**Hand-over note: bench robot arm, customer visit**

The customer is a small turning and milling shop that sells lab and training equipment from a catalogue. Colleges, test labs and small workshops keep asking it for a proper servo-driven arm to load fixtures and teach on. It wants a four-axis articulated robot arm, 300 a year.

**What it must do**
- Reach 850 mm from shoulder to wrist with 1 kg at the tool.
- Turn each joint at 150°/s or more. The controller caps the tool at 1,100 mm/s.
- Return to a taught point within ±0.1 mm.
- Swing at least 150° each way at the base and fold at least 140° each way at the elbow, because benches are crowded.

**What it must fit**
- Bench plate, 190 mm square: four M10 threads on a 132 mm square, two 6 mm pins 130 mm apart on the centre line.
- Existing grippers: six M4 screws and two 5 mm pins on a 70 mm circle.
- Existing cabinet: 230 V, four servo drivers, 900 W together, a 24 V supply, one cable with a 42-pole size 10B plug.

**Handling and safety**
- Two people carry it to the bench: 30 kg at most.
- With power off it must not drop, and one person must be able to free somebody who is caught.
- If the controls fail at speed, no joint may tear its cables.
- Earth bonding to EN 60204-1.
- Indoor use, with dust and the odd coolant drip. No IP rating is asked.
- A college technician should be able to change a motor or a cable with hand tools.

**Money and means**
- Works cost up to €5,000 without the cabinet.
- About €4,000 for special tooling in all, and two fitters for assembly.

**Design reasoning**

## What full stretch asks of the joints

The worst steady case is the arm held level. I budget 7.2 kg for the upper arm, 4.6 kg for the forearm and 1.4 kg for tool flange and payload:

- Shoulder (J2): 9.81 × (7.2 × 0.28 + 4.6 × 0.69 + 1.4 × 0.85) = 63 N m.
- Elbow (J3): 9.81 × (4.6 × 0.21 + 1.4 × 0.37) = 15 N m.
- Base (J1) carries no weight in its turning direction. The wrist (J4) carries about 1 N m with the load 100 mm off its axis, which adds as much at shoulder and elbow.

±0.1 mm at 850 mm is 0.4 arc minutes, and that governs the gearing.

## Folding, gearing and cable routes

| Choice | Taken | Rejected, and why |
|---|---|---|
| Links | Side by side: upper arm 170 mm beside J1, forearm back in line with J1 | Links in one plane: their flanges would collide before 140° of fold |
| Gearing | Strain wave, 100:1 | Planetary: 5 arc minutes of play is 1.2 mm at the tool |
| Motors | Coaxial with each joint | Belts: more pieces, covers and tensioning for two fitters |
| Cables | Round the joints | Hollow-shaft reducers: tidier, but dearer four times over against €5,000 |
| Housings | Milled from billet | Castings: five patterns at even €1,500 each exceed the tooling money, and every bore still needs machining |

The links are 480 and 370 mm. With the elbow at its 160° limit, the wrist axis still lies 370 × sin 20° = 127 mm beside the upper arm's centre line.

## Four drives from 900 W

3,000 rpm through 100:1 gives 180°/s. At 70% efficiency, rated torque is motor torque × 70, unless the reducer limits it.

| Joint | Motor | Reducer size | Rated / peak, N m | Steady load, N m |
|---|---|---|---|---|
| J1 | 200 W, 0.64 N m | 25 | 45 / 134 | none |
| J2 | 400 W, 1.27 N m | 25 | 67 / 157 | 64 |
| J3 | 200 W, 0.64 N m | 20 | 40 / 82 | 16 |
| J4 | 100 W, 0.32 N m | 17 | 22 / 54 | 1 |

A 200 W motor at J2 would give 45 N m, short of the 64 that raising the stretched arm takes. Each reducer's crossed roller bearing alone carries the next link.

J2 to J4 have spring brakes. Three buttons on the connector box each release one brake while held, from the cabinet's 24 V or a battery pack. One person supports the link and moves it.

## Base and waist

The M10 bolts stand 93.3 mm from J1. A 16 mm head therefore begins at 85.3 mm, just outside the neck's 170 mm flange, so a key drops straight onto it. The foot is 165 mm square. Four M8 bolts draw foot, pedestal and neck together.

A two-piece V clamp with two M5 screws joins shoulder to column, so the upper robot lifts off as a unit. I estimate 23 kN of clamping. On a face of 62 to 88 mm diameter that holds to 23 kN × 16.5 mm = 380 N m. The worst tipping load is a crash into J2's stop, once that is changed as described below: 6.5 kN × 48.5 mm = 315 N m.

## Tubes sized for stiffness

The upper tube is 80 × 6 mm and the forearm tube 63 × 4 mm. Under 10 N at the wrist they bend 0.028 + 0.008 = 0.04 mm together.

Their flanges are bonded in over 40 and 35 mm. Welding would distort the faces. At the upper tube, 315 N m gives 315,000 / (π × 35² × 40) = 2.0 N/mm² in the epoxy. Two M4 screws with toothed washers earth each tube.

## Stopping when the controls fail

Lugs meet polyurethane buffers at 171°, 112° and 161° on J1, J2 and J3, just behind the controller's 170°, 110° and 160°. At J1 and J3 the lug pushes a slider that lies between two buffers, so the buffers sit out of the lug's path.

J2 is worst: within the controller's speed limits, an estimated 19 J into 2.8 cm³, or 6.8 J/cm³. I allow 7.5, at a third of shortening. A stretched arm that runs away at 180°/s brings more: with about 5 kg m² about J2, rotor and wave generator included, ½ × 5 × 3.14² = 25 J, and about 10 J from its weight, or 12.5 J/cm³. J1's 3 cm³ get much the same 25 J without the weight, or 8 J/cm³. Before release both joints need single-use pieces that crush at a steady force instead, because longer polyurethane would stop J2 short of level. Their form and wall thickness have still to be found by crushing samples. Even with the drives pushing on, J2's take the 25 J at 6.5 kN in 25 / (315 − 63 − 157) = 0.26 rad, or 13 of their 25 mm, and J1's at 5 kN on a 48 mm radius in 25 / (240 − 134) = 0.24 rad, or 11 mm. J4 has no stop, because no cable of the arm crosses it; a gripper's own lead is not protected there, and before release needs a plug at the wrist that pulls apart before the lead tears. Its poles and its pull-off force can be chosen only when the customer has said what leads its grippers have.

## Getting cables past three joints

- **J1:** flat cables bonded into a band wind round the column like a clock spring. The band can make 4.8 to 6.2 turns, a span of 1.4. The stops allow 342°, or about one turn with the buffers squeezed.
- **J2 and J3:** corrugated conduits hang in free loops of about 425 and 415 mm.
- **J4:** its leads run inside the forearm tube and end at the motor.

In-line connectors under the caps and behind the box lid let each motor or conduit be unplugged on its own. A shaft seal closes the waist. Duct and box are bedded in sealant, and the foot has a drain.

## Materials and processes at 300 a year

| Pieces | Material | Process, and what it asks |
|---|---|---|
| T housings, foot, pedestal, neck, duct, column, waist clamp, connector box, joint plates, stop sliders and block | 6061-T6 | Turned or milled from stock; round bores, open corners |
| Caps, collar, tube flanges, motor adapters, tool flange | 6061-T6 | Turned, then drilled where needed |
| Tubes | 6061-T6 | Turned, ends bored for the bond |
| Box lid | 5052-H32 | Laser-cut flat, connector holes tapped |
| Buffers | TPU, 70 Shore D | Milled; no mould to pay for |
| Band grips | NBR | Moulded: the curved slit needs the one small mould |
| Band liner | PET | Laser-cut |
| Shaft washers | Stainless 303 | Turned |
| Encoder board | FR4 | Etched and soldered |

Aluminium is anodised after machining, with fits, threads and earth faces masked. Motors, reducers, seals, glands, connectors and screws are bought. J1 and J2 share a reducer and a motor adapter, and three joints share a motor frame.

## Building and repairing it

The motors of J1 and J2 get their adapters and wave generators first. J1's drive goes into the neck, then neck, pedestal and foot are bolted up. Column and band follow, then the shoulder, arm root, upper tube, elbow, forearm and wrist. Conduits, connectors, box and caps come last.

At J1 and J2, four screws keep the reducer in place while motor and adapter come out. The brakes of J2 and J3 leave with their motors, so the link is first brought to where it cannot fall, by hand with the release button if need be. For J2 the forearm points straight up and the upper arm is let down forward onto its stop, 22° below level. The elbow's axis is then 300 − 480 × sin 22° = 120 mm above the bench, and the stop carries 45 N m, or 0.9 kN. For J3 the upper arm leans 45° and the forearm hangs straight down. If a brake no longer opens, a helper holds the link, up to 64 / 0.48 = 133 N or 14 kg at the elbow, and lets it down as the motor comes out. The wrist motor is slower to change: its reducer must come off first. J1's motor needs the arm off the bench, because the M8 bolts enter from below. The band across J1 takes longest: its leads are undone at the lid and under the shoulder's cap, then duct, shoulder and waist seal come off, and the column lifts out with it. Gauge slots and pin holes reset the zeros.

## Check against the brief

The model still has polyurethane buffers at J1 and J2 in place of the crushing pieces, and it lacks the wrist plug.

| Target | Verdict |
|---|---|
| 850 mm, 1 kg | Reach met: 480 + 370 mm. Payload not shown yet: 64 of 67 N m at J2 rests on estimated masses, so the links must be weighed before release |
| 150°/s | Met: 180°/s, except where the 1,100 mm/s cap comes first (74°/s at full stretch) |
| ±0.1 mm | To be tested |
| Base 150°, elbow 140° each way | Met: 170° and 160° |
| Bench plate, gripper pattern | Met; at the back the connector overhangs the plate by about 70 mm |
| 230 V, 900 W, 10B plug | Met: 200 + 400 + 200 + 100 W |
| 30 kg | Met on estimate: 25 to 26 kg, to be weighed |
| No drop, release by one person | To be tested |
| Cables survive a control failure | Not met yet: the buffers of J1 and J2 are too small for a runaway at full stretch, and a gripper's own lead can tear at J4; to be tested once crushing pieces and wrist plug are in |
| Earth bonding | To be tested |
| Dust and drips | To be tested |
| Change of motor or cable with hand tools | To be tested; it takes a helper if a brake no longer opens |
| €5,000 | Not costed; served by billet housings, cup reducers, outside cables and shared pieces. Needs quotes for machining and bought parts before release |
| €4,000 of tooling | Not costed; it is one small mould, the bonding jigs and the zero gauges, plus whatever the crushing pieces need; to be priced once those are drawn |
| 300 a year with two fitters | Not shown: the assembly time has to be measured on the first arms |

Weak spots:
- J2 has under 5% in hand at full stretch, so long holds there should be avoided. If the links weigh more than budgeted, they must be lightened or J2 needs a larger reducer.
- Outside conduits can snag, which stays open: the loops must be tried among typical fixtures, and get guides if they catch.
- The tool faces the upper arm's side, so a long gripper limits folding. At 140° the wrist axis is 370 × sin 40° = 238 mm beside the upper arm's centre line, or 198 mm from its tube; the customer has yet to say how far its grippers reach sideways from that axis.
- Buffers are renewed after a crash.
- J1's bearing sees the 315 N m crash moment, and its rating must be confirmed before ordering.

design.py (build123d, millimetres) builds the pieces and their assembly, and ends with product, the parts list, where each made piece names the folder of its shop programs. Its other words: bodies: what moves as one, the first standing still; joins: how the copies of a body hold; joints: a tree, each at 0 in the pose drawn; couples: gears, screws, belts and cables; cables: drawn only; order: each copy with the way it comes from, and how far; show: about six seconds of the product at work; stands: false if it is held, hung or bolted down; mounted: what a wall, door or bench holds; carries: the load of its use; yearly: how many are made in a year; spec: the ratings, loads, sizes and flows of such a product; drives: what moves each axis; tools: tool points with their payload; unit: two parts of one bought reducer or screw. Part 1 of 3:

FILE: design.py
"""Four-axis articulated arm: 850 reach, 1 kg payload, AC servo motors and strain wave reducers in billet T housings."""
import math
from collections import namedtuple
from functools import cache

from build123d import *


# ---- Axes and pose
SHOULDER_HEIGHT = 300  # J2 above the floor
UPPER_ARM = 480  # J2 to J3
FOREARM = 370  # J3 to J4
ARM_OFFSET = 170  # upper arm beside J1; the forearm is back in line with J1
J1, J2, J3, J4 = 55, -11, 151.5, -25  # from home: arm upright and facing away from the connector box
J1_LIMIT, J2_LIMIT, J3_LIMIT, J4_LIMIT = 170, 110, 160, 180  # to each side of home

# ---- Shop standards
PITCH = {2: 0.4, 3: 0.5, 4: 0.7, 5: 0.8, 6: 1, 8: 1.25}  # ISO coarse threads
CLEARANCE = {2: 2.4, 3: 3.4, 4: 4.5, 5: 5.5, 6: 6.6, 8: 9, 10: 11}  # ISO 273, medium
HEAD = {2: (3.8, 1.5), 3: (5.5, 2.5), 4: (7, 3), 5: (8.5, 4), 6: (10, 5), 8: (13, 6)}  # ISO 4762: head, key
PLAY, WIDE_PLAY = 0.04, 0.1  # off a pilot in its H7 seat; off one over 80 across, and the waist's
PRESS, SLIP = -0.02, 0.02  # reamed under for a pin that stays, over for one that locates
LEAD = 0.5  # lead-in chamfer
EDGE_BREAK = 0.3  # chamfer on cut edges that a hand meets
SEAM = 0.2  # between pieces that must not bear on each other
DOWEL_LENGTH, DOWEL_SET = 10, 6  # whole length, and the part that is pressed in
DOWEL_HOLE, DOWEL_MATE = DOWEL_SET + 1, DOWEL_LENGTH - DOWEL_SET + 1

Holes = namedtuple("Holes", "size pcd count start depth", defaults=(0,))  # a circle of holes; depth of thread or reaming

# ---- Reducers: cup-type strain wave units with a crossed roller output bearing
# z = 0 is the flange's seat, the output looks up; od and flange are the flange's diameter and thickness, length reaches to the output face
Reducer = namedtuple("Reducer", "size od flange length pilot pilot_h boss bearing ring roller recess screws output dowel torque grams")
RATIO = 100
BOSS_H = 3  # pilot on the motor's side
RING_PROUD = 2  # output ring above the outer ring
RECESS_H = 4  # pilot recess in the output ring
SIZE_25 = Reducer(25, 107, 10, 36, 86, 18, 68, 85, 66, 6, 20, Holes(5, 96, 8, 22.5, 13.5), Holes(8, 42, 8, 22.5, 12), Holes(4, 54, 1, 0), 67, 1500)
SIZE_20 = Reducer(20, 93, 10, 28, 72, 13, 56, 70, 54, 5, 14, Holes(5, 82, 8, 33.75, 11.5), Holes(6, 32, 8, 22.5, 11), Holes(4, 43, 1, 0), 40, 980)
SIZE_17 = Reducer(17, 79, 8, 29, 63, 13, 48, 62, 48, 4.5, 14, Holes(4, 71, 6, 30, 9.5), Holes(5, 27, 6, 0, 10), Holes(4, 37, 1, 30), 24, 680)
OWN_SCREWS, ADAPTER_SCREWS = (SIZE_25.screws._replace(count=4, start=a) for a in (22.5, 67.5))  # four keep the reducer on while the motor is out
HEAD_HOLE = 9  # in the adapter, over the heads of those four
Seal = namedtuple("Seal", "cord width depth")  # an O-ring in a step, squeezed by a quarter; the two shut the grease room
BOSS_SEAL, PILOT_SEAL = Seal(2, 2.7, 1.5), Seal(1.5, 2, 1.15)  # round the reducer's boss and the motor's pilot

# ---- Servo motors: z = 0 is the mounting face, the shaft looks up, the flying leads leave on the +x flat
Frame = namedtuple("Frame", "width corner flange pilot screws shaft shaft_h key end_screw washer front rear stator rotor cover adapter")
FRAME_60 = Frame(60, 80, 7, 50, Holes(5, 70, 4, 45, 10.5), 14, 30, (5, 16, 3), 5, (20, 2.5), (17, 35, 10), (10, 26, 8), 54, 30, 18, 18)
FRAME_40 = Frame(40, 54, 6, 30, Holes(4, 46, 4, 45, 7.2), 8, 25, (3, 10, 1.8), 3, (12, 2), (10, 22, 6), (6, 15, 5), 35, 19, 16, 14)
Motor = namedtuple("Motor", "frame watts torque length brake port lead grams")  # brake: its length; port: the leads' exit behind the face; lead: their way along z
BASE_MOTOR = Motor(FRAME_60, 200, 0.64, 78, 0, 45, -1, 850)
SHOULDER_MOTOR = Motor(FRAME_60, 400, 1.27, 134, 26, 63, -1, 1750)
ELBOW_MOTOR = Motor(FRAME_60, 200, 0.64, 104, 26, 50, 1, 1250)
WRIST_MOTOR = Motor(FRAME_40, 100, 0.32, 95, 22, 55, 1, 650)
MOTOR_PILOT_H, SHAFT_SHOULDER, KEY_START = 3, 4, 12
OUTLET_H, OUTLET_W, OUTLET_L, LEAD_SPACING = 10, 20, 12, 11

# ---- Foot and pedestal
FOOT_SIDE, FOOT_T, FOOT_CORNER, FOOT_CHAMFER = 165, 12, 8, 1
FLOOR_PITCH, FLOOR_BOLT = 132, 10
FOOT_BOSS, FOOT_POCKET, FOOT_POCKET_FLOOR = 4, 70, 8  # pilot, and room for the motor's encoder
DRAIN_D, DRAIN_Y, DRAIN_W, DRAIN_DEPTH = 5, 25, 8, 2  # from the pocket, and under the foot to its rear edge
BENCH_DOWELS = Holes(6, 130, 2, 0, 8)  # put the robot back in its place on the bench
PEDESTAL_D, PEDESTAL_TOP = 162, 155
PEDESTAL_BORE, PEDESTAL_SEAT = 146, 148
PEDESTAL_H = PEDESTAL_TOP - FOOT_T
TIE_BOLTS = Holes(8, 130, 4, 45, 15.5)  # draw foot, pedestal and neck together
TIE_BORE, TIE_SINK = 15, 8.5
FOOT_DOWEL, NECK_DOWEL = Holes(3, 155, 1, 0), Holes(3, 155, 1, 270)

# ---- Neck: z = 0 is the flange's underside
NECK_FLANGE_D, NECK_FLANGE_T, NECK_D, NECK_TOP, NECK_BLEND = 170, 12, 122, 64, 2
NECK_HUB, NECK_BOSS_D, NECK_SEAT = 20, 116, -37  # pilot, and the boss that the J1 reducer hangs on
NECK_BORE = 112  # room of the harness band
SEAL_SHAFT, SEAL_D, SEAL_H, SEAL_SQUEEZE = 100, 114, 8, 0.2  # the shaft seal that shuts that room
SLOT_X, SLOT_L, SLOT_W, SLOT_R = -65, 13, 36, 5.5  # harness slot through the flange
WINDOW_W, WINDOW_H, WINDOW_R, WINDOW_SILL, WINDOW_DEPTH = 16, 42, 5.5, 0.5, 8  # the band's way through the walls of neck and column
WINDOW_Z = PEDESTAL_TOP + NECK_FLANGE_T + WINDOW_SILL + WINDOW_H / 2  # above the floor

# ---- Harness duct on the neck, bedded in sealant; z = 0 stands on the flange
DUCT_REACH, DUCT_W, DUCT_H, DUCT_R, DUCT_CHAMFER = 95, 58, 48, 28, 4  # the chamfer is on the saddle's tips
DUCT_FOOT, DUCT_STEP = 80, 9  # the nose stands clear of the flange's rim
DUCT_ROOM, DUCT_ROOM_W, DUCT_ROOM_H, DUCT_ROOM_R = 76, SLOT_W, 43, 5.5
DUCT_SCREWS, DUCT_THREAD, DUCT_SINK_D, DUCT_SINK = [(-66, -23.5), (-66, 23.5)], 9, 8, 5

# ---- J1 output column, which is also the spool of the harness band: z = 0 stands on the reducer
BASE_OUTPUT = PEDESTAL_TOP + NECK_SEAT + SIZE_25.length
COLUMN_D, COLUMN_BORE, COLUMN_FLOOR = 66, 56, 10
SPOOL_D, SPOOL_LUG, SPOOL_FROM, SPOOL_TO = 110, 1.5, 8, 13  # the flange that the band stands on, and where the stop lug under it begins
LINER_D, LINER_BORE, LINER_T = NECK_BORE - 0.8, COLUMN_D + 1, 1  # polyester slip sheet in two halves, between that flange and the band
COLUMN_HEAD = SPOOL_TO + WINDOW_H + 2 * WINDOW_SILL  # from here up, the seal's land
COLUMN_WINDOW_AT = 90  # where the arm's weight bends the column least

WAIST_D, WAIST_H, WAIST_CHAMFER = 110, 13, 1.5  # the chamfer is on the shoulder's branch
WAIST_Z = PEDESTAL_TOP + NECK_TOP + WAIST_H / 2  # above the floor
VEE_RIM, VEE_ROOT, VEE_T, VEE_ANGLE = 88, 80, 2.5, 15  # each of the two flanges; VEE_T is at the rim
WAIST_PILOT, WAIST_PILOT_H, WAIST_BORE_DEPTH, WAIST_DOWEL = 62, 4, 36, Holes(4, 71, 1, 0)
CLAMP_H, CLAMP_PLAY, CLAMP_GAP = 12, 0.6, 1.5  # it bears on the flanks alone, and its halves never meet
CLAMP_SCREW_Y, CLAMP_SEAT, CLAMP_NOTCH, CLAMP_THREAD = 49, 14, 9, 12.5  # two M5 from behind, at 5 kN each
COLUMN_H = WAIST_Z - BASE_OUTPUT

# ---- T housings: the barrel lies along z with its cap end up, the branch looks along +x
Tee = namedtuple("Tee", "d front rear branch height thread")  # front, rear and height are measured from where the axes cross
SHOULDER = Tee(120, 89, 61, 118, SHOULDER_HEIGHT - WAIST_Z, 110)
ARM_ROOT = Tee(120, 60, 51, 100, 63, 104)
ELBOW = Tee(102, 95, 71, 96, 64, 95)
FOREARM_ROOT = Tee(102, 54, 55, 82, 56, 95)
WRIST = Tee(90, 57, 46, 84, 47, 82)
BLEND = 5  # between barrel and branch
CAP_PITCH, CAP_THREAD = 1, 9.5  # fine thread for the caps
SHOULDER_BORE, SHOULDER_SEAT = 108, 81  # the J2 reducer's seat, from J1
SHOULDER_RING = Holes(3, 114, 24, 0, 9)
SHOULDER_RING_DOWEL = Holes(3, 114, 1, 7.5)
ELBOW_BORE, ELBOW_SEAT = 93.4, 56
ELBOW_SEAM, ELBOW_SEAM_DEPTH = 11, 0.3  # line round the barrel, from its joint face; a turned 90 degree V groove
ELBOW_RING = Holes(4, 93, 16, 0, 8.5)
ELBOW_RING_DOWEL = Holes(4, 93, 1, 11.25)
FOREARM_ROOT_BORE = 84
WRIST_SEAT = WRIST.front + SIZE_17.flange

# ---- Plates in the joint gaps: z = 0 is the reducer's seat
REDUCER_PLATE_T = 5
SHOULDER_PLATE_T, SHOULDER_WEB = 4, 10
ELBOW_PLATE_T, ELBOW_HUB_D = 9, 85
ELBOW_WEB, ELBOW_SPIGOT, ELBOW_POCKET_D, ELBOW_FOOT_D, ELBOW_NOSE_D, ELBOW_NOSE = 11, 4, 48, 58, 60, 13
SHOULDER_FACE = ARM_OFFSET - ARM_ROOT.front - SHOULDER_SEAT  # where the arm root begins
ELBOW_FACE = ARM_OFFSET - FOREARM_ROOT.front - ELBOW_SEAT  # where the forearm root begins
OUTPUT_PILOT = 3

# ---- Stops
# On J1, J2 and J3 a solid lug meets a polyurethane buffer at 171, 112 and 161 degrees, behind the controller's limits.
# Shortened by a quarter, a buffer has taken 4.5 J a cm3 and pushes with 31 N/mm2; by a third, 7.5 J with 45 N/mm2.
# In the worst pose, at 180 degrees a second or 1100 mm/s of the tool, links, payload, rotor and gravity bring 12 J to the 3 cm3 of J1,
#   19 J to the 2.8 cm3 of J2 and 7 J to the 1.9 cm3 of J3: a third at most, with 5 kN at most.
# A drive that pushes on gives up to 4.4 kN, until its driver trips on following error. The lugs bear 12 kN; a buffer is renewed after a crash.
Slider = namedtuple("Slider", "inner outer arc h nose top")  # pushed by its nose, between two buffers; angles are to each side of the middle
BUFFER_HARDNESS = "70 Shore D"
SLIDER_PLAY, BUFFER_BULGE = 0.3, 1  # to the walls
BASE_LUG, LUG_ROOT, BUFFER_T = 4.5, 7.5, 10  # J1: the column's lug pushes a slider in a track of the neck; the spool's flange keeps it down
TRACK_AT, TRACK_ARC, TRACK_R, TRACK_W, TRACK_DEPTH = 90, 55, 48, 15, 11
BASE_SLIDER = Slider(SIZE_25.pilot / 2 + SLIDER_PLAY, TRACK_R + TRACK_W / 2 - SLIDER_PLAY, 30, TRACK_DEPTH - LEAD, 4.5, TRACK_DEPTH + BASE_OUTPUT + SPOOL_FROM - PEDESTAL_TOP - SLIDER_PLAY)
LUG_INNER, LUG_R, LUG_H = 44, 53.5, 11.5  # J2: a lug on each of the two plates, with a buffer on each flank of the fixed one
FIXED_LUG, MOVING_LUG = 42, 26  # from a lug's middle to that of the buffer on its flank
SHOULDER_BUFFER_L, SHOULDER_BUFFER_W, SHOULDER_BUFFER_H = 25, 10, 11  # between parallel ends
ELBOW_STOP_AT, ELBOW_LUG, ELBOW_LUG_R, ELBOW_LUG_ROOT, ELBOW_LUG_FROM = 146.25, 6, 45, 5.5, 32.5  # J3: a lug between two ring screws pushes a slider; the plate's hub keeps it down
BLOCK_INNER, BLOCK_OUTER, BLOCK_ARC, BLOCK_H = 36.5, 46, 76, 25  # its block lies under two reducer screws
BLOCK_SEAT_ARC, BLOCK_FLOOR, BLOCK_SLOT_W, BLOCK_SLOT_H = 60, 12, 10, 5.5  # the seat of slider and pads, and a slot over each of two more screws
PAD_INNER, PAD_OUTER, PAD_T = 37, 45.5, BLOCK_H - BLOCK_FLOOR
ELBOW_SLIDER = Slider(SIZE_20.pilot / 2 + SLIDER_PLAY, ELBOW_BORE / 2 - SLIDER_PLAY, 36, PAD_T, 13, SIZE_20.length + ELBOW_NOSE - BLOCK_FLOOR - LEAD)

# ---- Mastering: with an axis at home, a gauge enters both of its sides
GAUGE_SLOT_AT, GAUGE_SLOT_W, GAUGE_SLOT_L, GAUGE_SLOT_DEPTH = 45, 5, 12, 1.5  # J1: a bar, into a slot in the neck and one in the shoulder
SHOULDER_GAUGE = Holes(4, LUG_INNER + LUG_R, 1, 0, 6)  # J2: a pin through the shoulder plate into the fixed lug
ELBOW_GAUGE_D, ELBOW_GAUGE_AT, ELBOW_GAUGE_Z, ELBOW_GAUGE_DEPTH = 3, 260, 30.5, 4  # J3: a pin through the barrel into the elbow plate, placed from the reducer's seat
WRIST_GAUGE = Holes(4, 70, 1, 0, 6)  # J4: a stepped pin through a dowel hole of the tool flange into the collar

# ---- Arm tubes with bonded flanges
Arm = namedtuple("Arm", "d wall flange t lap socket screws dowel earth_at length")  # socket: the tube's ends are bored to it
UPPER = Arm(80, 6, 102, 9, 40, 70, Holes(4, 88, 8, 22.5, 8.2), Holes(4, 88, 1, 0), 270, UPPER_ARM - ARM_ROOT.height - ELBOW.height - 18)
FORE = Arm(63, 4, 84, 8, 35, 57, Holes(4, 74, 8, 22.5, 13), Holes(4, 74, 1, 0), 90, FOREARM - FOREARM_ROOT.height - WRIST.height - 16)
FLANGE_PILOT, SPIGOT_WALL, BOND = 3, 7, 0.3  # BOND: epoxy line, on the diameter
TUBE_SPOT_D, TUBE_SPOT, TUBE_HOLE, TOOTHED_WASHER = 9, 0.5, 5, (8, 4.3, 0.5)  # an M4 screw earths the tube at each lap, on a bare spot face

# ---- Caps
CAP_DEPTH = {SHOULDER: 40, ARM_ROOT: 11, ELBOW: 16, FOREARM_ROOT: 5, WRIST: 11}
CAP_CHAMFER = 2
CAP_SPIGOT, CAP_WALL, CAP_RELIEF = 8.5, 3, 2
SPANNER_HOLES, SPANNER_FLOOR = Holes(5, 60, 2, 0, 4), 7  # the forearm root's cap is too shallow for a strap, and takes a pin spanner

# ---- Wrist collar and tool flange: z = 0 is the reducer's seat
WRIST_COLLAR_H, WRIST_COLLAR_CHAMFER = 34, 3
TOOL_D, TOOL_T, TOOL_FACE = 83, 10, 47
TOOL_RECESS_D, TOOL_RECESS, TOOL_BORE = 55, 3, 10
TOOL_SINK_D, TOOL_SINK = 9.5, 5.5
TOOL_SCREWS, TOOL_DOWELS = Holes(4, 70, 6, 30), Holes(5, 70, 2, 0)
PAYLOAD = 1

# ---- Conduits and their glands
Gland = namedtuple("Gland", "thread bore flats nut length conduit spot")
LARGE_GLAND = Gland(20, 15, 27, 33, 26, 21.2, 32)
SMALL_GLAND = Gland(16, 12, 20, 26, 31, 15.8, 24)
GLAND_PITCH, GLAND_THREAD, GLAND_SPOT, GLAND_SOCKET = 1.5, 7, 2, 14
ROOT_GLAND_Z = 22
SHOULDER_GLAND_X, SHOULDER_BEND_TURN = 50, 90  # its bend aims the conduit at the arm root
TUBE_GLAND_Z, TUBE_BEND_LEAN = 247, 18  # its bend lays the conduit along the tube, leaning back
FOREARM_GLAND_AT, FOREARM_GLAND_Z, FOREARM_BEND_SKEW = 105, -33, 45  # its bend looks away from the upper arm, so that the loop's legs never cross
Bend = namedtuple("Bend", "gland d bore rise leg socket")  # 90 degrees; it swivels in its gland until the union nut is tight
LARGE_BEND, SMALL_BEND = Bend(LARGE_GLAND, 26, 20, 18, 32, GLAND_SOCKET), Bend(SMALL_GLAND, 20, 15, 24, 22, 12)

# ---- Connector box behind the pedestal, its saddle and lid bedded in sealant: z = 0 is its open face
BOX_SIDE, BOX_CORNER, BOX_WALL, BOX_DEPTH, BOX_INSIDE_R = 104, 5, 6, 46, 10.5
BOX_FACE, BOX_HEIGHT = 132, 66  # from J1 and above the floor
BOX_WINDOW = (64, 56)
BOX_SCREWS = [(x, y) for x in (-13, 13) for y in (-38, 38)]
LID_T, LID_PITCH, LID_THREAD = 4, 94, 9.5
EARTH_AT, EARTH_THREAD, TERMINAL_T, LOCK_WASHER = (39, 4), 8, 0.8, (7, 4.1, 1.2)
CONNECTOR_X, CONNECTOR_CUTOUT, CONNECTOR_CORNER, CONNECTOR_PITCH = 21, (35, 60), 3, (32, 83)  # panel cut-out of a size 10B heavy-duty housing
INSERT_BACK = -8  # the insert's terminals, from the connector's flange
POWER_POLES, TRUNK_POLE, EARTH_POLE, RELEASE_POLE = [(-12, -9), (2, 3), (-12, 3), (-5, 3)], (0, 21), (12, 21), (3, -17)  # on the insert: J1 to J4, board, earth, brake release
BOARD_X, BOARD_SIZE, BOARD_PITCH, BOARD_T, BOARD_HOLE = -23, (42, 80), (34, 72), 1.6, 3.2
STANDOFF_D, STANDOFF_H = 4.2, 12
ENCODER_SOCKETS, TRUNK_SOCKET, SOCKET_H = [(-11, -6), (-11, 3), (-11, -24), (-11, -15)], (0, 27), 8  # on the board: J1 to J4, and the lead to the connector
CELL_AT, CELL_PEGS, CELL_PEG_D = (9, -6.5), 16.95, 3.2  # holder of a 2/3 A cell

# ---- Brake release in a side wall of the box: a flush button each for J2, J3 and J4, and a socket for 24 V; z = 0 is the wall's outside
BUTTONS_AT, JACK_AT = [(-35, y) for y in (-20, 0, 20)], (-13, -20)  # from the box's open face, and from its middle
PANEL_THREAD, PANEL_HOLE, PANEL_NUT, PANEL_NUT_Z = 12, 12.2, 14, -2  # PANEL_NUT_Z: where a nut stands as it comes
BUTTON_HEAD, BUTTON_HEAD_H, BUTTON_D, BUTTON_H, BUTTON_RAISE, BUTTON_TRAVEL = 14, 1.5, 9, 2.8, 0.3, 1.5
BUTTON_PITCH, BUTTON_THREAD, BUTTON_DEPTH, BUTTON_NUT_H, BUTTON_TAB, BUTTON_TAB_X = 0.75, 12, 18, 3, (0.5, 2.2, 5), 2.5
JACK_FLANGE, JACK_FLANGE_H, JACK_MOUTH, JACK_PIN, JACK_DEEP = 13.8, 2, 6.3, 2.45, 10  # for a 5.5 x 2.5 barrel plug, centre plus
JACK_PITCH, JACK_THREAD, JACK_FLATS, JACK_NUT_H, JACK_TAG, JACK_TAG_Y = 1, 14, 11, 4.3, (2.2, 0.4, 4.5), 4

# ---- Harness: a power and an encoder cable to each motor
CABLE_D, TRUNK_D, EARTH_D, RELEASE_D, CORE_D, BEND_R = 5, 6, 2.5, 3.5, 1.2, 16
LANE = 2.7  # of a cable in a conduit, from its middle
LID_LEAD = 25  # to J1's in-line connectors, which come out with the lid
BIGHT_FROM, BIGHT_PITCH = 43, 7  # heights of the flat cables' service loops
# Across J1, six flat cables with polyurethane jackets are bonded edge to edge into a band, which stands round the column as a clock spring.
# Its lowest strand is a solid rail without cores, which slides on the spool's greased liner; the encoder cables follow, and the power cables lie on top.
# Its 1550 of length from grip to grip make 4.8 turns against the neck and 6.2 on the column, where J1 needs 5 to 6 with its buffers squeezed.
# Each end's tight bend is held in its grip, from which the band leaves along the wall; it flexes on 12 times its thickness or more.
FLAT_T, FLAT_BEND_R, BAND_WIDTHS = 2, 6.2, [2, 5.5, 5.5, 5.5, 8, 7, 7]  # rail; encoders and power of J2, J4 and J3
BAND_OUTER, BAND_INNER, BAND_TURNS = 54, 38.2, 5.5  # as it stands, and its turns with J1 at home
BAND_FOOT = BASE_OUTPUT + SPOOL_TO + LINER_T  # above the floor
GRIP_T, GRIP_SQUEEZE, GRIP_SLIT = 5, 1.2, 1.5  # plugs of 90 Shore A rubber, which line both windows and hold the band's ends in a curved slit
GRIP_NOSE, GRIP_NOSE_H, GRIP_EXIT = 4, 40, 2  # in the band's room, and where the band leaves it; both from the wall
PLUG_W, PLUG_H, PLUG_L, PLUG_NOSE, PLUG_SOCKET_L = 9.6, 8.3, 10, 7, 14  # in-line connectors, whose halves pass the glands' holes

TOP = (Align.CENTER, Align.CENTER, Align.MAX)
BOTTOM = (Align.CENTER, Align.CENTER, Align.MIN)
FLIP = Rot(180, 0, 0)


# ---------------------------------------------------------------- features
def polar(r, angle, z=0):
    return Vector(r * math.cos(math.radians(angle)), r * math.sin(math.radians(angle)), z)


def angles(holes):
    return [holes.start + 360 * k / holes.count for k in range(holes.count)]


def on_top(holes, z):
    """The holes' mouths on a face that looks up."""
    return [Pos(polar(holes.pcd / 2, a, z)) for a in angles(holes)]


def below(holes, z):
    return [place * FLIP for place in on_top(holes, z)]


def outward(r, angle, z):
    return Plane(polar(r, angle, z), x_dir=(0, 0, 1), z_dir=polar(1, angle)).location


def corners(pitch_x, pitch_y, x0=0):
    return [(x0 + x * pitch_x / 2, y * pitch_y / 2) for x, y in ((1, 1), (-1, 1), (-1, -1), (1, -1))]


def chamfered(section):
    """A half section (r, z), whose points with a third number are chamfered by so much."""
    points = []
    for before, (r, z, *size), after in zip([section[-1], *section], section, [*section[1:], section[0]]):
        for other in (before, after) if size else ():
            share = size[0] / math.dist((r, z), other[:2])
            points.append((r + (other[0] - r) * share, z + (other[1] - z) * share))
        if not size:
            points.append((r, z))
    return points


def turn(section, mode=Mode.ADD, plane=Plane.XY):
    """Revolves a half section about the plane's z."""
    with BuildSketch(Plane(plane.origin, x_dir=plane.x_dir, z_dir=-plane.y_dir), mode=Mode.PRIVATE) as sketch:
        with BuildLine():
            Polyline(chamfered(section), close=True)
        make_face()
    revolve(sketch.sketch, axis=Axis(plane.origin, plane.z_dir), mode=mode)


def drill(places, d, depth):
    with Locations(*places):
        Cylinder(d / 2, depth, align=TOP, mode=Mode.SUBTRACT)


def break_mouths(places, d):
    """A light countersink on holes of that diameter."""
    with Locations(*places):
        Cone(0, d / 2 + EDGE_BREAK, d / 2 + EDGE_BREAK, align=TOP, mode=Mode.SUBTRACT)


def tap(places, size, depth):
    """A blind thread, with its core hole two pitches deeper."""
    drill(places, size, depth)
    drill(places, size - PITCH[size], depth + 2 * PITCH[size])


def tube(outer, inner, z0, z1):
    return [(inner / 2, z0), (outer / 2, z0), (outer / 2, z1), (inner / 2, z1)]


def sector(inner, outer, start, stop):
    """Part of a ring, between two angles."""
    with BuildSketch(mode=Mode.PRIVATE) as part:
        with BuildLine():
            arcs = [CenterArc((0, 0), r, start, stop - start) for r in (inner, outer)]
            for end in (0, 1):
                Line(arcs[0] @ end, arcs[1] @ end)
        make_face()
    return part.sketch


def lugged(hub, reach, half, root):
    """A hub with one lug along +x, whose roots are round."""
    blend = math.degrees(math.asin(root / (hub + root)))
    with BuildSketch(mode=Mode.PRIVATE) as outline:
        with BuildLine():
            tip, back = CenterArc((0, 0), reach, -half, 2 * half), CenterArc((0, 0), hub, half + blend, 360 - 2 * (half + blend))
            for side, end in ((-1, 0), (1, 1)):
                side_wall = Line(tip @ end, polar(math.sqrt((hub + root) ** 2 - root ** 2), side * half))
                TangentArc(side_wall @ 1, back @ (1 - end), tangent=side_wall % 1)
        make_face()
    return outline.sketch


def flanked(inner, to_buffer):
    """A J2 lug along +x, whose flanks lie flat on the ends of a buffer."""
    ring = sector(inner, LUG_R, -to_buffer, to_buffer)
    with BuildSketch(mode=Mode.PRIVATE) as outline:
        add(ring)
        with PolarLocations(LUG_R, 2, -to_buffer, 2 * to_buffer, endpoint=True):
            Rectangle(LUG_R, SHOULDER_BUFFER_L, mode=Mode.SUBTRACT)
    return outline.sketch


def stop_slider(sizes):
    with BuildPart() as slider:
        extrude(sector(sizes.inner, sizes.outer, -sizes.arc, sizes.arc), amount=sizes.h)
        extrude(sector(sizes.inner, sizes.outer, -sizes.nose, sizes.nose), amount=sizes.top)
    return slider.part


def leave_lug(outline, reach, z0, z1):
    """Takes a turned rib away, all but the outline."""
    with BuildSketch(Plane.XY.offset(z0), mode=Mode.PRIVATE) as waste:
        Circle(reach + 1)
        add(outline, mode=Mode.SUBTRACT)
    extrude(waste.sketch, amount=z1 - z0, mode=Mode.SUBTRACT)


def window(plane):
    with BuildSketch(plane, mode=Mode.PRIVATE) as opening:
        RectangleRounded(WINDOW_W, WINDOW_H, WINDOW_R)
    extrude(opening.sketch, amount=-WINDOW_DEPTH, mode=Mode.SUBTRACT)


def gauge_slot(place):
    """Open at the place, and along its x."""
    with BuildSketch(Plane(place), mode=Mode.PRIVATE) as slot:
        SlotOverall(2 * GAUGE_SLOT_L, GAUGE_SLOT_W)
    extrude(slot.sketch, amount=-GAUGE_SLOT_DEPTH, mode=Mode.SUBTRACT)


def flank(r):
    """Thickness of a V flange at that radius."""
    return VEE_T + (VEE_RIM / 2 - r) * math.tan(math.radians(VEE_ANGLE))


def gland_seat(place, gland, wall):
    """Spot face and thread of a conduit gland."""
    drill([place * FLIP], gland.spot, 2 * GLAND_SPOT)
    drill([place], gland.thread, wall)


def reducer_seat(reducer, frame):
    """Bore from the motor's face up to the reducer's flange: the pilot of each, with its O-ring step."""
    pilot, boss, face, motor = frame.pilot / 2, reducer.boss / 2, -reducer.flange, -reducer.flange - frame.adapter
    return [(pilot + PILOT_SEAL.width, motor), (pilot + PILOT_SEAL.width, motor + PILOT_SEAL.depth), (pilot, motor + PILOT_SEAL.depth, 0.3), (pilot, face - BOSS_H - SEAM),
            (boss, face - BOSS_H - SEAM), (boss, face - BOSS_SEAL.depth, 0.3), (boss + BOSS_SEAL.width, face - BOSS_SEAL.depth), (boss + BOSS_SEAL.width, face)]


# ---------------------------------------------------------------- base
def make_foot():
    with BuildPart() as foot:
        with BuildSketch():
            RectangleRounded(FOOT_SIDE, FOOT_SIDE, FOOT_CORNER)
        extrude(amount=FOOT_T)
        chamfer(foot.faces().sort_by(Axis.Z)[-1].edges(), FOOT_CHAMFER)
        turn([(0, FOOT_T), ((PEDESTAL_SEAT - WIDE_PLAY) / 2, FOOT_T), ((PEDESTAL_SEAT - WIDE_PLAY) / 2, FOOT_T + FOOT_BOSS, LEAD), (0, FOOT_T + FOOT_BOSS)])
        drill([Pos(0, 0, FOOT_T + FOOT_BOSS)], FOOT_POCKET, FOOT_T + FOOT_BOSS - FOOT_POCKET_FLOOR)
        drill([Pos(x, y, FOOT_T) for x, y in corners(FLOOR_PITCH, FLOOR_PITCH)], CLEARANCE[FLOOR_BOLT], FOOT_T)
        drill(below(TIE_BOLTS, 0), CLEARANCE[TIE_BOLTS.size], FOOT_T + FOOT_BOSS)
        drill(below(TIE_BOLTS, 0), TIE_BORE, TIE_SINK)
        drill(on_top(FOOT_DOWEL, FOOT_T), FOOT_DOWEL.size + PRESS, DOWEL_HOLE)
        drill(below(BENCH_DOWELS, 0), BENCH_DOWELS.size + SLIP, BENCH_DOWELS.depth)
        drill([Pos(0, DRAIN_Y, FOOT_POCKET_FLOOR)], DRAIN_D, FOOT_POCKET_FLOOR)
        with BuildSketch():
            SlotCenterPoint((0, FOOT_SIDE / 2), (0, DRAIN_Y), DRAIN_W)
        extrude(amount=DRAIN_DEPTH, mode=Mode.SUBTRACT)
    return foot.part


PEDESTAL_SECTION = [
    (PEDESTAL_SEAT / 2, 0, LEAD), (PEDESTAL_D / 2, 0, LEAD), (PEDESTAL_D / 2, PEDESTAL_H, LEAD), (PEDESTAL_SEAT / 2, PEDESTAL_H, LEAD),
    (PEDESTAL_SEAT / 2, PEDESTAL_H - NECK_HUB - 1), (PEDESTAL_BORE / 2, PEDESTAL_H - NECK_HUB - 1), (PEDESTAL_BORE / 2, FOOT_BOSS + 1), (PEDESTAL_SEAT / 2, FOOT_BOSS + 1)]
BOX_PLANE = Plane((0, PEDESTAL_D / 2, BOX_HEIGHT - FOOT_T), x_dir=(-1, 0, 0), z_dir=(0, 1, 0))


def make_pedestal():
    wall = (PEDESTAL_D - PEDESTAL_BORE) / 2
    with BuildPart() as pedestal:
        turn(PEDESTAL_SECTION)
        with BuildSketch(BOX_PLANE):  # window to the connector box
            RectangleRounded(*BOX_WINDOW, BOX_INSIDE_R)
        extrude(amount=-3 * wall, mode=Mode.SUBTRACT)
        drill([BOX_PLANE.location * Pos(x, y) for x, y in BOX_SCREWS], 4, 2 * wall)
        drill(below(FOOT_DOWEL, 0), FOOT_DOWEL.size + SLIP, DOWEL_MATE)
        drill(on_top(NECK_DOWEL, PEDESTAL_H), NECK_DOWEL.size + PRESS, DOWEL_HOLE)
    return pedestal.part


NECK_SECTION = [
    (SIZE_25.pilot / 2, NECK_SEAT, LEAD), (NECK_BOSS_D / 2, NECK_SEAT, LEAD), (NECK_BOSS_D / 2, -NECK_HUB), ((PEDESTAL_SEAT - WIDE_PLAY) / 2, -NECK_HUB, 1),
    ((PEDESTAL_SEAT - WIDE_PLAY) / 2, 0), (NECK_FLANGE_D / 2, 0, LEAD), (NECK_FLANGE_D / 2, NECK_FLANGE_T, 1), (NECK_D / 2, NECK_FLANGE_T),
    (NECK_D / 2, NECK_TOP, NECK_BLEND), (SEAL_D / 2, NECK_TOP, LEAD), (SEAL_D / 2, NECK_TOP - SEAL_H), (NECK_BORE / 2, NECK_TOP - SEAL_H), (NECK_BORE / 2, 0), (SIZE_25.pilot / 2, 0)]
NECK_WINDOW = Plane((-NECK_D / 2, 0, WINDOW_Z - PEDESTAL_TOP), x_dir=(0, -1, 0), z_dir=(-1, 0, 0))
NECK_GAUGE_SLOT = outward(NECK_D / 2, GAUGE_SLOT_AT, NECK_TOP)
SLOT_TOP = NECK_FLANGE_T + 2


def track():
    """The J1 stop's track, with its middle on +x."""
    with BuildSketch(mode=Mode.PRIVATE) as slot:
        SlotArc(CenterArc((0, 0), TRACK_R, -TRACK_ARC, 2 * TRACK_ARC, mode=Mode.PRIVATE), TRACK_W)
    return slot.sketch


def make_neck():
    with BuildPart() as neck:
        turn(NECK_SECTION)
        with BuildSketch(Plane.XY.offset(NECK_SEAT)):
            with Locations((SLOT_X, 0)):
                RectangleRounded(SLOT_L, SLOT_W, SLOT_R)
        extrude(amount=SLOT_TOP - NECK_SEAT, mode=Mode.SUBTRACT)
        window(NECK_WINDOW)
        extrude(Rot(0, 0, TRACK_AT) * track(), amount=TRACK_DEPTH, dir=(0, 0, -1), mode=Mode.SUBTRACT)
        gauge_slot(NECK_GAUGE_SLOT)
        tap(below(SIZE_25.screws, NECK_SEAT), SIZE_25.screws.size, SIZE_25.screws.depth)
        tap(below(TIE_BOLTS, -NECK_HUB), TIE_BOLTS.size, TIE_BOLTS.depth)
        tap([Pos(x, y, NECK_FLANGE_T) for x, y in DUCT_SCREWS], 4, DUCT_THREAD)
        drill(below(NECK_DOWEL, 0), NECK_DOWEL.size + SLIP, DOWEL_MATE)
    return neck.part


def make_stop_slider():
    return stop_slider(BASE_SLIDER)


def make_base_buffer():  # fills the track from the slider to its round end
    room, ring = track(), sector(SIZE_25.pilot / 2 + BUFFER_BULGE, TRACK_R + TRACK_W / 2 - BUFFER_BULGE, BASE_SLIDER.arc, 2 * TRACK_ARC)
    with BuildPart() as buffer:
        with BuildSketch():
            add(room)
            add(ring, mode=Mode.INTERSECT)
        extrude(amount=BUFFER_T)
    return buffer.part


def make_duct():
    with BuildPart() as duct:
        with BuildSketch(Plane.XZ) as side:
            Polygon((0, 0), (0, DUCT_H), (-DUCT_REACH, DUCT_H), (-DUCT_REACH, DUCT_STEP), (-DUCT_FOOT, DUCT_STEP), (-DUCT_FOOT, 0), align=None)
            fillet(side.vertices().group_by(Axis.X)[0].sort_by(Axis.Y)[-1], DUCT_R)
        extrude(amount=DUCT_W / 2, both=True)
        Cylinder(NECK_D / 2 + SEAM, DUCT_H, align=BOTTOM, mode=Mode.SUBTRACT)  # saddle on the neck
        chamfer(duct.edges().filter_by(Axis.Z).group_by(Axis.X)[-1], DUCT_CHAMFER)
        with BuildSketch():
            RectangleRounded(2 * DUCT_ROOM, DUCT_ROOM_W, DUCT_ROOM_R)
        extrude(amount=DUCT_ROOM_H, mode=Mode.SUBTRACT)
        drill([Pos(x, y, DUCT_H) for x, y in DUCT_SCREWS], CLEARANCE[4], DUCT_H)
        drill([Pos(x, y, DUCT_H) for x, y in DUCT_SCREWS], DUCT_SINK_D, DUCT_SINK)
    return duct.part


VEE_FLANGE = [(VEE_RIM / 2, 0, 0.3), (VEE_RIM / 2, -VEE_T), (VEE_ROOT / 2, -flank(VEE_ROOT / 2)), (VEE_ROOT / 2, -WAIST_H / 2)]  # from its face
COLUMN_SECTION = [
    (0, -OUTPUT_PILOT), ((SIZE_25.recess - PLAY) / 2, -OUTPUT_PILOT, LEAD), ((SIZE_25.recess - PLAY) / 2, 0), (COLUMN_D / 2, 0, LEAD), (COLUMN_D / 2, SPOOL_LUG),
    (SPOOL_D / 2, SPOOL_LUG), (SPOOL_D / 2, SPOOL_TO, LEAD), (COLUMN_D / 2, SPOOL_TO), (COLUMN_D / 2, COLUMN_HEAD), (SEAL_SHAFT / 2, COLUMN_HEAD), (SEAL_SHAFT / 2, COLUMN_H - WAIST_H / 2, 1),
    *[(r, COLUMN_H + z, *size) for r, z, *size in reversed(VEE_FLANGE)], ((WAIST_PILOT - WIDE_PLAY) / 2, COLUMN_H), ((WAIST_PILOT - WIDE_PLAY) / 2, COLUMN_H + WAIST_PILOT_H, LEAD),
    (COLUMN_BORE / 2, COLUMN_H + WAIST_PILOT_H, 1), (COLUMN_BORE / 2, COLUMN_FLOOR), (0, COLUMN_FLOOR)]
COLUMN_WINDOW = Plane(polar(COLUMN_D / 2, COLUMN_WINDOW_AT, WINDOW_Z - BASE_OUTPUT), x_dir=polar(1, COLUMN_WINDOW_AT + 90), z_dir=polar(1, COLUMN_WINDOW_AT))


def column_lug():
    return lugged(COLUMN_D / 2, SPOOL_D / 2, BASE_LUG, LUG_ROOT)


def make_column():
    with BuildPart() as column:
        turn(COLUMN_SECTION)
        leave_lug(column_lug(), SPOOL_D / 2, SPOOL_LUG, SPOOL_FROM)
        window(COLUMN_WINDOW)
        drill(on_top(SIZE_25.output, COLUMN_FLOOR), CLEARANCE[SIZE_25.output.size], COLUMN_FLOOR)
        drill(below(SIZE_25.dowel, 0), SIZE_25.dowel.size + PRESS, DOWEL_HOLE)
        drill(on_top(WAIST_DOWEL, COLUMN_H), WAIST_DOWEL.size + PRESS, DOWEL_HOLE)
    return column.part


def make_spool_liner():  # one half
    with BuildPart() as liner:
        with BuildSketch():
            Circle(LINER_D / 2)
            Circle(LINER_BORE / 2, mode=Mode.SUBTRACT)
            with Locations((SEAM / 2, 0)):
                Rectangle(LINER_D, LINER_D, align=(Align.MIN, Align.CENTER), mode=Mode.INTERSECT)
        extrude(amount=LINER_T)
    return liner.part


GRIP_PLAN = Plane.XZ.offset(WINDOW_Z - BAND_FOOT - sum(BAND_WIDTHS))  # at the band's upper edge, looking down


def grip_slit():
    """The band's way through a grip, open below: in along z, and out along x."""
    bend = sector(FLAT_BEND_R - GRIP_SLIT / 2, FLAT_BEND_R + GRIP_SLIT / 2, 90, 180)
    with BuildPart(mode=Mode.PRIVATE) as slit:
        with BuildSketch(GRIP_PLAN):
            with Locations((FLAT_BEND_R, GRIP_EXIT - FLAT_BEND_R)):
                add(bend)
            with Locations((0, GRIP_EXIT - FLAT_BEND_R)):
                Rectangle(GRIP_SLIT, GRIP_T, align=(Align.CENTER, Align.MAX))
            with Locations((FLAT_BEND_R, GRIP_EXIT)):
                Rectangle(GRIP_T, GRIP_SLIT, align=(Align.MIN, Align.CENTER))
        extrude(amount=WINDOW_H)
    return slit.part


def grip_body():
    """The plug, and its nose in the band's room."""
    with BuildPart(mode=Mode.PRIVATE) as body:
        with BuildSketch():
            RectangleRounded(WINDOW_W + GRIP_SQUEEZE, WINDOW_H + GRIP_SQUEEZE, WINDOW_R + GRIP_SQUEEZE / 2)
        extrude(amount=-GRIP_T)
        with BuildSketch():
            RectangleRounded(WINDOW_W, GRIP_NOSE_H, WINDOW_R)
        extrude(amount=GRIP_NOSE)
        with BuildSketch(Plane.XZ):  # a ramp, on which the next turn rises over the nose
            Polygon((-WINDOW_W / 2, 0), (0, GRIP_NOSE), (-WINDOW_W / 2, GRIP_NOSE), align=None)
        extrude(amount=WINDOW_H, both=True, mode=Mode.SUBTRACT)
    return body.part


def make_band_grip():  # z = 0 lies in the wall of the band's room
    body, slit = grip_body(), grip_slit()
    with BuildPart() as grip:
        add(body)
        add(slit, mode=Mode.SUBTRACT)
    return grip.part


CLAMP_BORE, CLAMP_GROOVE = VEE_ROOT / 2 + CLAMP_PLAY, VEE_RIM / 2 + CLAMP_PLAY  # radii
CLAMP_SECTION = [
    (CLAMP_BORE, -CLAMP_H / 2, 0.3), (WAIST_D / 2, -CLAMP_H / 2, LEAD), (WAIST_D / 2, CLAMP_H / 2, LEAD), (CLAMP_BORE, CLAMP_H / 2, 0.3),
    (CLAMP_BORE, flank(CLAMP_BORE)), (CLAMP_GROOVE, flank(CLAMP_GROOVE)), (CLAMP_GROOVE, -flank(CLAMP_GROOVE)), (CLAMP_BORE, -flank(CLAMP_BORE))]


def clamp_screws(x):
    """The two screws' axes at x, looking back."""
    return [Plane((x, side * CLAMP_SCREW_Y, 0), x_dir=(0, 0, 1), z_dir=(-1, 0, 0)).location for side in (-1, 1)]


def make_front_clamp():
    with BuildPart() as half:
        turn(CLAMP_SECTION)
        split(bisect_by=Plane.YZ.offset(CLAMP_GAP / 2), keep=Keep.TOP)
        tap(clamp_screws(CLAMP_GAP / 2), 5, CLAMP_THREAD)
    return half.part


def make_rear_clamp():
    with BuildPart() as half:
        turn(CLAMP_SECTION)
        split(bisect_by=Plane.YZ.offset(-CLAMP_GAP / 2), keep=Keep.BOTTOM)
        drill(clamp_screws(-CLAMP_SEAT), CLEARANCE[5], CLAMP_SEAT)
        with BuildSketch(Plane.YZ.offset(-CLAMP_SEAT)):  # a notch for each head
            with GridLocations(2 * CLAMP_SCREW_Y + CLAMP_NOTCH, 0, 2, 1):
                SlotCenterToCenter(CLAMP_NOTCH, CLAMP_NOTCH)
        extrude(amount=-WAIST_D / 2, mode=Mode.SUBTRACT)
    return half.part


ADAPTER_FACE = -SIZE_25.flange - FRAME_60.adapter
ADAPTER_SECTION = [(SIZE_25.od / 2, -SIZE_25.flange, LEAD), (SIZE_25.od / 2, ADAPTER_FACE, LEAD), *reducer_seat(SIZE_25, FRAME_60)]


def make_motor_adapter():
    with BuildPart() as adapter:
        turn(ADAPTER_SECTION)
        drill(below(ADAPTER_SCREWS, ADAPTER_FACE), CLEARANCE[ADAPTER_SCREWS.size], FRAME_60.adapter)
        drill(below(OWN_SCREWS, ADAPTER_FACE), HEAD_HOLE, FRAME_60.adapter)
        tap(below(FRAME_60.screws, ADAPTER_FACE), FRAME_60.screws.size, FRAME_60.screws.depth)
    return adapter.part


def washer_section(frame):
    d, t = frame.washer
    return [(CLEARANCE[frame.end_screw] / 2, 0), (d / 2, 0), (d / 2, t, LEAD), (CLEARANCE[frame.end_screw] / 2, t)]


def make_large_end_washer():  # holds the wave generator on the motor's shaft
    with BuildPart() as washer:
        turn(washer_section(FRAME_60))
    return washer.part


def make_small_end_washer():
    with BuildPart() as washer:
        turn(washer_section(FRAME_40))
    return washer.part


# ---------------------------------------------------------------- connector box
BOX_FLANK = Plane((-BOX_SIDE / 2, 0, 0), x_dir=(0, 0, 1), z_dir=(-1, 0, 0))
*BUTTON_HOLES, JACK_HOLE = (BOX_FLANK.location * Pos(*at) for at in (*BUTTONS_AT, JACK_AT))

def make_connector_box():
    with BuildPart() as box:
        with BuildSketch():
            RectangleRounded(BOX_SIDE, BOX_SIDE, BOX_CORNER)
        extrude(amount=-BOX_FACE + PEDESTAL_D / 4)
        with Locations((0, 0, -BOX_FACE)):  # saddle on the pedestal
            Cylinder(PEDESTAL_D / 2, BOX_SIDE, rotation=(90, 0, 0), mode=Mode.SUBTRACT)
        with BuildSketch():
            RectangleRounded(BOX_SIDE - 2 * BOX_WALL, BOX_SIDE - 2 * BOX_WALL, BOX_INSIDE_R)
        extrude(amount=-BOX_DEPTH, mode=Mode.SUBTRACT)
        with BuildSketch():
            RectangleRounded(*BOX_WINDOW, BOX_INSIDE_R)
        extrude(amount=-BOX_FACE, mode=Mode.SUBTRACT)
        drill([Pos(x, y, -BOX_DEPTH) for x, y in BOX_SCREWS], CLEARANCE[4], BOX_DEPTH / 2)
        tap([Pos(x, y) for x, y in corners(LID_PITCH, LID_PITCH)], 4, LID_THREAD)
        tap([Pos(*EARTH_AT, -BOX_DEPTH)], 4, EARTH_THREAD)
        drill([*BUTTON_HOLES, JACK_HOLE], PANEL_HOLE, BOX_WALL + 1)
    return box.part


def make_box_lid():
    with BuildPart() as lid:
        with BuildSketch():
            RectangleRounded(BOX_SIDE, BOX_SIDE, BOX_CORNER)
            with Locations((CONNECTOR_X, 0)):
                RectangleRounded(*CONNECTOR_CUTOUT, CONNECTOR_CORNER, mode=Mode.SUBTRACT)
        extrude(amount=LID_T)
        drill([Pos(x, y, LID_T) for x, y in corners(LID_PITCH, LID_PITCH)], CLEARANCE[4], LID_T)
        drill([Pos(x, y, LID_T) for x, y in corners(*CONNECTOR_PITCH, CONNECTOR_X)], 4, LID_T)
        drill([Pos(x, y, LID_T) for x, y in corners(*BOARD_PITCH, BOARD_X)], STANDOFF_D, LID_T)
    return lid.part


def make_encoder_board():
    with BuildPart() as board:
        with BuildSketch():
            RectangleRounded(*BOARD_SIZE, 3)
            with Locations(*corners(*BOARD_PITCH)):
                Circle(BOARD_HOLE / 2, mode=Mode.SUBTRACT)
            with Locations(CELL_AT), GridLocations(0, CELL_PEGS, 1, 2):
                Circle(CELL_PEG_D / 2, mode=Mode.SUBTRACT)
        extrude(amount=BOARD_T)
    return board.part


# ---------------------------------------------------------------- T housings
def branch_face(tee):
    return Plane.YZ.offset(tee.height)


def tee_body(tee):
    """Barrel and branch with their blend, cut to length."""
    Cylinder(tee.d / 2, 4 * tee.d, rotation=(0, 0, 180))
    with Locations(Plane.YZ):
        Cylinder(tee.branch / 2, tee.d, align=BOTTOM)
    crease = edges().filter_by(GeomType.CIRCLE, reverse=True).filter_by(GeomType.LINE, reverse=True)
    fillet(crease, BLEND)
    with Locations((tee.height, 0, tee.rear)):
        Box(2 * tee.d, 2 * tee.d, tee.front + tee.rear, align=(Align.MAX, Align.CENTER, Align.MAX), mode=Mode.INTERSECT)


def cap_end(tee, z):
    """Bore from z to the cap end, with the cap's thread."""
    core, crest = (tee.thread - CAP_PITCH) / 2, tee.thread / 2
    return [(core, z), (core, tee.rear - CAP_THREAD), (crest, tee.rear - CAP_THREAD), (crest, tee.rear), (0, tee.rear)]


def mouth(tee, d):
    return [(0, -tee.front), (d / 2 + LEAD, -tee.front), (d / 2, LEAD - tee.front)]


def seat_size(tee, arm):
    """Diameter of the branch's bore, and the depth at which it has opened into the barrel all round."""
    bore, barrel = arm.d - 2 * arm.wall, FOREARM_ROOT_BORE if tee is FOREARM_ROOT else tee.thread - CAP_PITCH
    return bore, tee.height - math.floor(math.sqrt(barrel ** 2 - bore ** 2) / 2) + 1


def tube_seat(tee, arm):
    """Pilot bore, threads and dowel hole for an arm tube's flange."""
    face, (bore, depth) = branch_face(tee), seat_size(tee, arm)
    turn([(0, 0), (bore / 2 + LEAD, 0), (bore / 2, -LEAD), (bore / 2, -depth), (0, -depth)], Mode.SUBTRACT, face)
    tap([face.location * place for place in on_top(arm.screws, 0)], arm.screws.size, arm.screws.depth)
    drill([face.location * place for place in on_top(arm.dowel, 0)], arm.dowel.size + PRESS, DOWEL_HOLE)


def screw_ring(tee, ring, dowel):
    tap(below(ring, -tee.front), ring.size, ring.depth)
    drill(below(dowel, -tee.front), dowel.size + PRESS, DOWEL_HOLE)


def web(tee, reducer, frame, seat):
    """Bore through the wall between reducer and motor, and on to the cap end."""
    motor_face = reducer.flange + frame.adapter - seat
    steps = [(r, -z - seat, *size) for r, z, *size in reversed(reducer_seat(reducer, frame))]
    return [*steps, *cap_end(tee, motor_face)]


ROOT_SEAT_DEPTH = SIZE_25.length + SHOULDER_WEB - SHOULDER_FACE + 1
BORES = {
    SHOULDER: [*mouth(SHOULDER, SHOULDER_BORE), (SHOULDER_BORE / 2, 0), *cap_end(SHOULDER, 0)],
    ARM_ROOT: [*mouth(ARM_ROOT, SHOULDER_BORE), (SHOULDER_BORE / 2, ROOT_SEAT_DEPTH - ARM_ROOT.front), *cap_end(ARM_ROOT, ROOT_SEAT_DEPTH - ARM_ROOT.front)],
    ELBOW: [*mouth(ELBOW, ELBOW_BORE), (ELBOW_BORE / 2, SIZE_20.flange - ELBOW_SEAT), *web(ELBOW, SIZE_20, FRAME_60, ELBOW_SEAT)],
    FOREARM_ROOT: [*mouth(FOREARM_ROOT, FOREARM_ROOT_BORE), (FOREARM_ROOT_BORE / 2, 0), *cap_end(FOREARM_ROOT, 0)],
    WRIST: [(0, -WRIST.front), *web(WRIST, SIZE_17, FRAME_40, WRIST_SEAT)]}
SHOULDER_GLAND = Plane((SHOULDER_GLAND_X, SHOULDER.branch / 2 - GLAND_SPOT, 0), x_dir=(1, 0, 0), z_dir=(0, 1, 0)).location
ROOT_GLAND = outward(ARM_ROOT.d / 2 - GLAND_SPOT, 180, ROOT_GLAND_Z)
FOREARM_GLAND = outward(FOREARM_ROOT.d / 2 - GLAND_SPOT, FOREARM_GLAND_AT, FOREARM_GLAND_Z)
TUBE_GLAND = outward(UPPER.d / 2 - GLAND_SPOT, 90, TUBE_GLAND_Z)
WAIST_PLANE = Plane((SHOULDER.height, 0, 0), x_dir=(0, -1, 0), z_dir=(-1, 0, 0))  # its x is the arm's forward direction
WAIST_OUTSIDE = [*VEE_FLANGE, (SHOULDER.branch / 2 - WAIST_CHAMFER, -WAIST_H / 2), (SHOULDER.branch / 2 + 1, -WAIST_H / 2 - WAIST_CHAMFER - 1)]
WAIST_INSIDE = [(0, 0), (WAIST_PILOT / 2 + LEAD, 0), (WAIST_PILOT / 2, -LEAD), (WAIST_PILOT / 2, -WAIST_BORE_DEPTH), (0, -WAIST_BORE_DEPTH)]
WAIST_DOWEL_HOLE = WAIST_PLANE.location * below(WAIST_DOWEL, 0)[0]
SHOULDER_GAUGE_SLOT = WAIST_PLANE.location * outward(SHOULDER.branch / 2, GAUGE_SLOT_AT + 90, WAIST_H / 2)
SHOULDER_GLAND_WALL = (SHOULDER.branch - WAIST_PILOT) / 2
ELBOW_DRIVE = Pos(0, 0, -ELBOW_SEAT) * FLIP
ELBOW_THREADS = [ELBOW_DRIVE * place for place in on_top(SIZE_20.screws, -SIZE_20.flange)]
ELBOW_GAUGE_HOLE = ELBOW_DRIVE * outward(ELBOW.d / 2, ELBOW_GAUGE_AT, ELBOW_GAUGE_Z)


def elbow_vee(z, depth):
    """Section of a 90 degree V round the elbow's barrel, from one flank over its root to the other."""
    flank_end = depth + LEAD
    return [(ELBOW.d / 2 + LEAD, z - flank_end), (ELBOW.d / 2 - depth, z), (ELBOW.d / 2 + LEAD, z + flank_end)]


ELBOW_RIM_CHAMFER, ELBOW_SEAM_GROOVE = elbow_vee(-ELBOW.front, LEAD), elbow_vee(ELBOW_SEAM - ELBOW.front, ELBOW_SEAM_DEPTH)


def make_shoulder_housing():
    face = branch_face(SHOULDER)
    with BuildPart() as housing:
        tee_body(SHOULDER)
        turn([(0, 0), *WAIST_OUTSIDE, (SHOULDER.branch / 2 + 1, 1), (0, 1)], Mode.SUBTRACT, face)
        turn(BORES[SHOULDER], Mode.SUBTRACT)
        turn(WAIST_INSIDE, Mode.SUBTRACT, face)
        screw_ring(SHOULDER, SHOULDER_RING, SHOULDER_RING_DOWEL)
        drill([WAIST_DOWEL_HOLE], WAIST_DOWEL.size + SLIP, DOWEL_MATE)
        gauge_slot(SHOULDER_GAUGE_SLOT)
        gland_seat(SHOULDER_GLAND, LARGE_GLAND, SHOULDER_GLAND_WALL)
    return housing.part


def make_arm_root():
    with BuildPart() as housing:
        tee_body(ARM_ROOT)
        turn(BORES[ARM_ROOT], Mode.SUBTRACT)
        tube_seat(ARM_ROOT, UPPER)
        screw_ring(ARM_ROOT, SHOULDER_RING, SHOULDER_RING_DOWEL)
        gland_seat(ROOT_GLAND, LARGE_GLAND, 12)
    return housing.part


def make_elbow_housing():
    web_front = SIZE_20.flange - ELBOW_SEAT
    with BuildPart() as housing:
        tee_body(ELBOW)
        turn(BORES[ELBOW], Mode.SUBTRACT)
        tube_seat(ELBOW, UPPER)
        tap(ELBOW_THREADS, SIZE_20.screws.size, SIZE_20.screws.depth)
        tap(on_top(FRAME_60.screws, web_front + FRAME_60.adapter), FRAME_60.screws.size, FRAME_60.screws.depth)
        turn(ELBOW_RIM_CHAMFER, Mode.SUBTRACT)
        turn(ELBOW_SEAM_GROOVE, Mode.SUBTRACT)
        drill([ELBOW_GAUGE_HOLE], ELBOW_GAUGE_D + SLIP, (ELBOW.d - ELBOW_BORE) / 2 + 1)
    return housing.part


def make_forearm_root():
    with BuildPart() as housing:
        tee_body(FOREARM_ROOT)
        turn(BORES[FOREARM_ROOT], Mode.SUBTRACT)
        tube_seat(FOREARM_ROOT, FORE)
        screw_ring(FOREARM_ROOT, ELBOW_RING, ELBOW_RING_DOWEL)
        gland_seat(FOREARM_GLAND, SMALL_GLAND, 12)
    return housing.part


def make_wrist_housing():
    with BuildPart() as housing:
        tee_body(WRIST)
        turn(BORES[WRIST], Mode.SUBTRACT)
        tube_seat(WRIST, FORE)
        drill(below(SIZE_17.screws, -WRIST.front), CLEARANCE[SIZE_17.screws.size], FRAME_40.adapter)
        tap(on_top(FRAME_40.screws, FRAME_40.adapter - WRIST.front), FRAME_40.screws.size, FRAME_40.screws.depth)
    return housing.part


# ---------------------------------------------------------------- joint plates
PLATE_SPIGOT = SHOULDER.front - SHOULDER_SEAT
PLATE_FACE = PLATE_SPIGOT + REDUCER_PLATE_T
REDUCER_PLATE_SECTION = [
    (SIZE_25.pilot / 2, 0, LEAD), ((SHOULDER_BORE - WIDE_PLAY) / 2, 0, LEAD), ((SHOULDER_BORE - WIDE_PLAY) / 2, PLATE_SPIGOT), (SHOULDER.d / 2, PLATE_SPIGOT, 0.3),
    (SHOULDER.d / 2, PLATE_FACE, 0.3), (LUG_R, PLATE_FACE), (LUG_R, PLATE_FACE + LUG_H), (SIZE_25.pilot / 2, PLATE_FACE + LUG_H, LEAD)]
PLATE_DOWEL = SHOULDER_RING_DOWEL._replace(start=-SHOULDER_RING_DOWEL.start)


def make_reducer_plate():
    with BuildPart() as plate:
        turn(REDUCER_PLATE_SECTION)
        leave_lug(flanked(LUG_INNER - 2, FIXED_LUG), LUG_R, PLATE_FACE, PLATE_FACE + LUG_H)
        tap(below(SIZE_25.screws, 0), SIZE_25.screws.size, SIZE_25.screws.depth)
        drill(on_top(SHOULDER_GAUGE, PLATE_FACE + LUG_H), SHOULDER_GAUGE.size + SLIP, SHOULDER_GAUGE.depth)
        drill(on_top(SHOULDER_RING, PLATE_FACE), CLEARANCE[SHOULDER_RING.size], REDUCER_PLATE_T)
        drill(on_top(PLATE_DOWEL, PLATE_FACE), PLATE_DOWEL.size + SLIP, REDUCER_PLATE_T)
    return plate.part


def make_shoulder_buffer():
    with BuildPart() as buffer:
        with BuildSketch():
            Circle(LUG_R)
            Circle(LUG_R - SHOULDER_BUFFER_W, mode=Mode.SUBTRACT)
            Rectangle(2 * LUG_R, SHOULDER_BUFFER_L, align=(Align.MIN, Align.CENTER), mode=Mode.INTERSECT)
        extrude(amount=SHOULDER_BUFFER_H)
    return buffer.part


SHOULDER_RIM = SHOULDER_FACE - SHOULDER_PLATE_T
SHOULDER_BACK = SIZE_25.length + SHOULDER_WEB
SHOULDER_GAUGE_HOLE = below(SHOULDER_GAUGE._replace(start=180), SHOULDER_RIM)[0]
SHOULDER_PLATE_SECTION = [
    (LUG_INNER, SHOULDER_RIM - LUG_H, LEAD), (LUG_R, SHOULDER_RIM - LUG_H), (LUG_R, SHOULDER_RIM),
    (ARM_ROOT.d / 2, SHOULDER_RIM, 0.3), (ARM_ROOT.d / 2, SHOULDER_FACE, 0.3), ((SHOULDER_BORE - WIDE_PLAY) / 2, SHOULDER_FACE),
    ((SHOULDER_BORE - WIDE_PLAY) / 2, SHOULDER_BACK, 1), (SIZE_25.recess / 2, SHOULDER_BACK), (SIZE_25.recess / 2, SIZE_25.length), (SIZE_25.ring / 2, SIZE_25.length),
    (SIZE_25.ring / 2, SIZE_25.length - RING_PROUD + LEAD, 0.3), (LUG_INNER, SIZE_25.length - RING_PROUD + LEAD)]
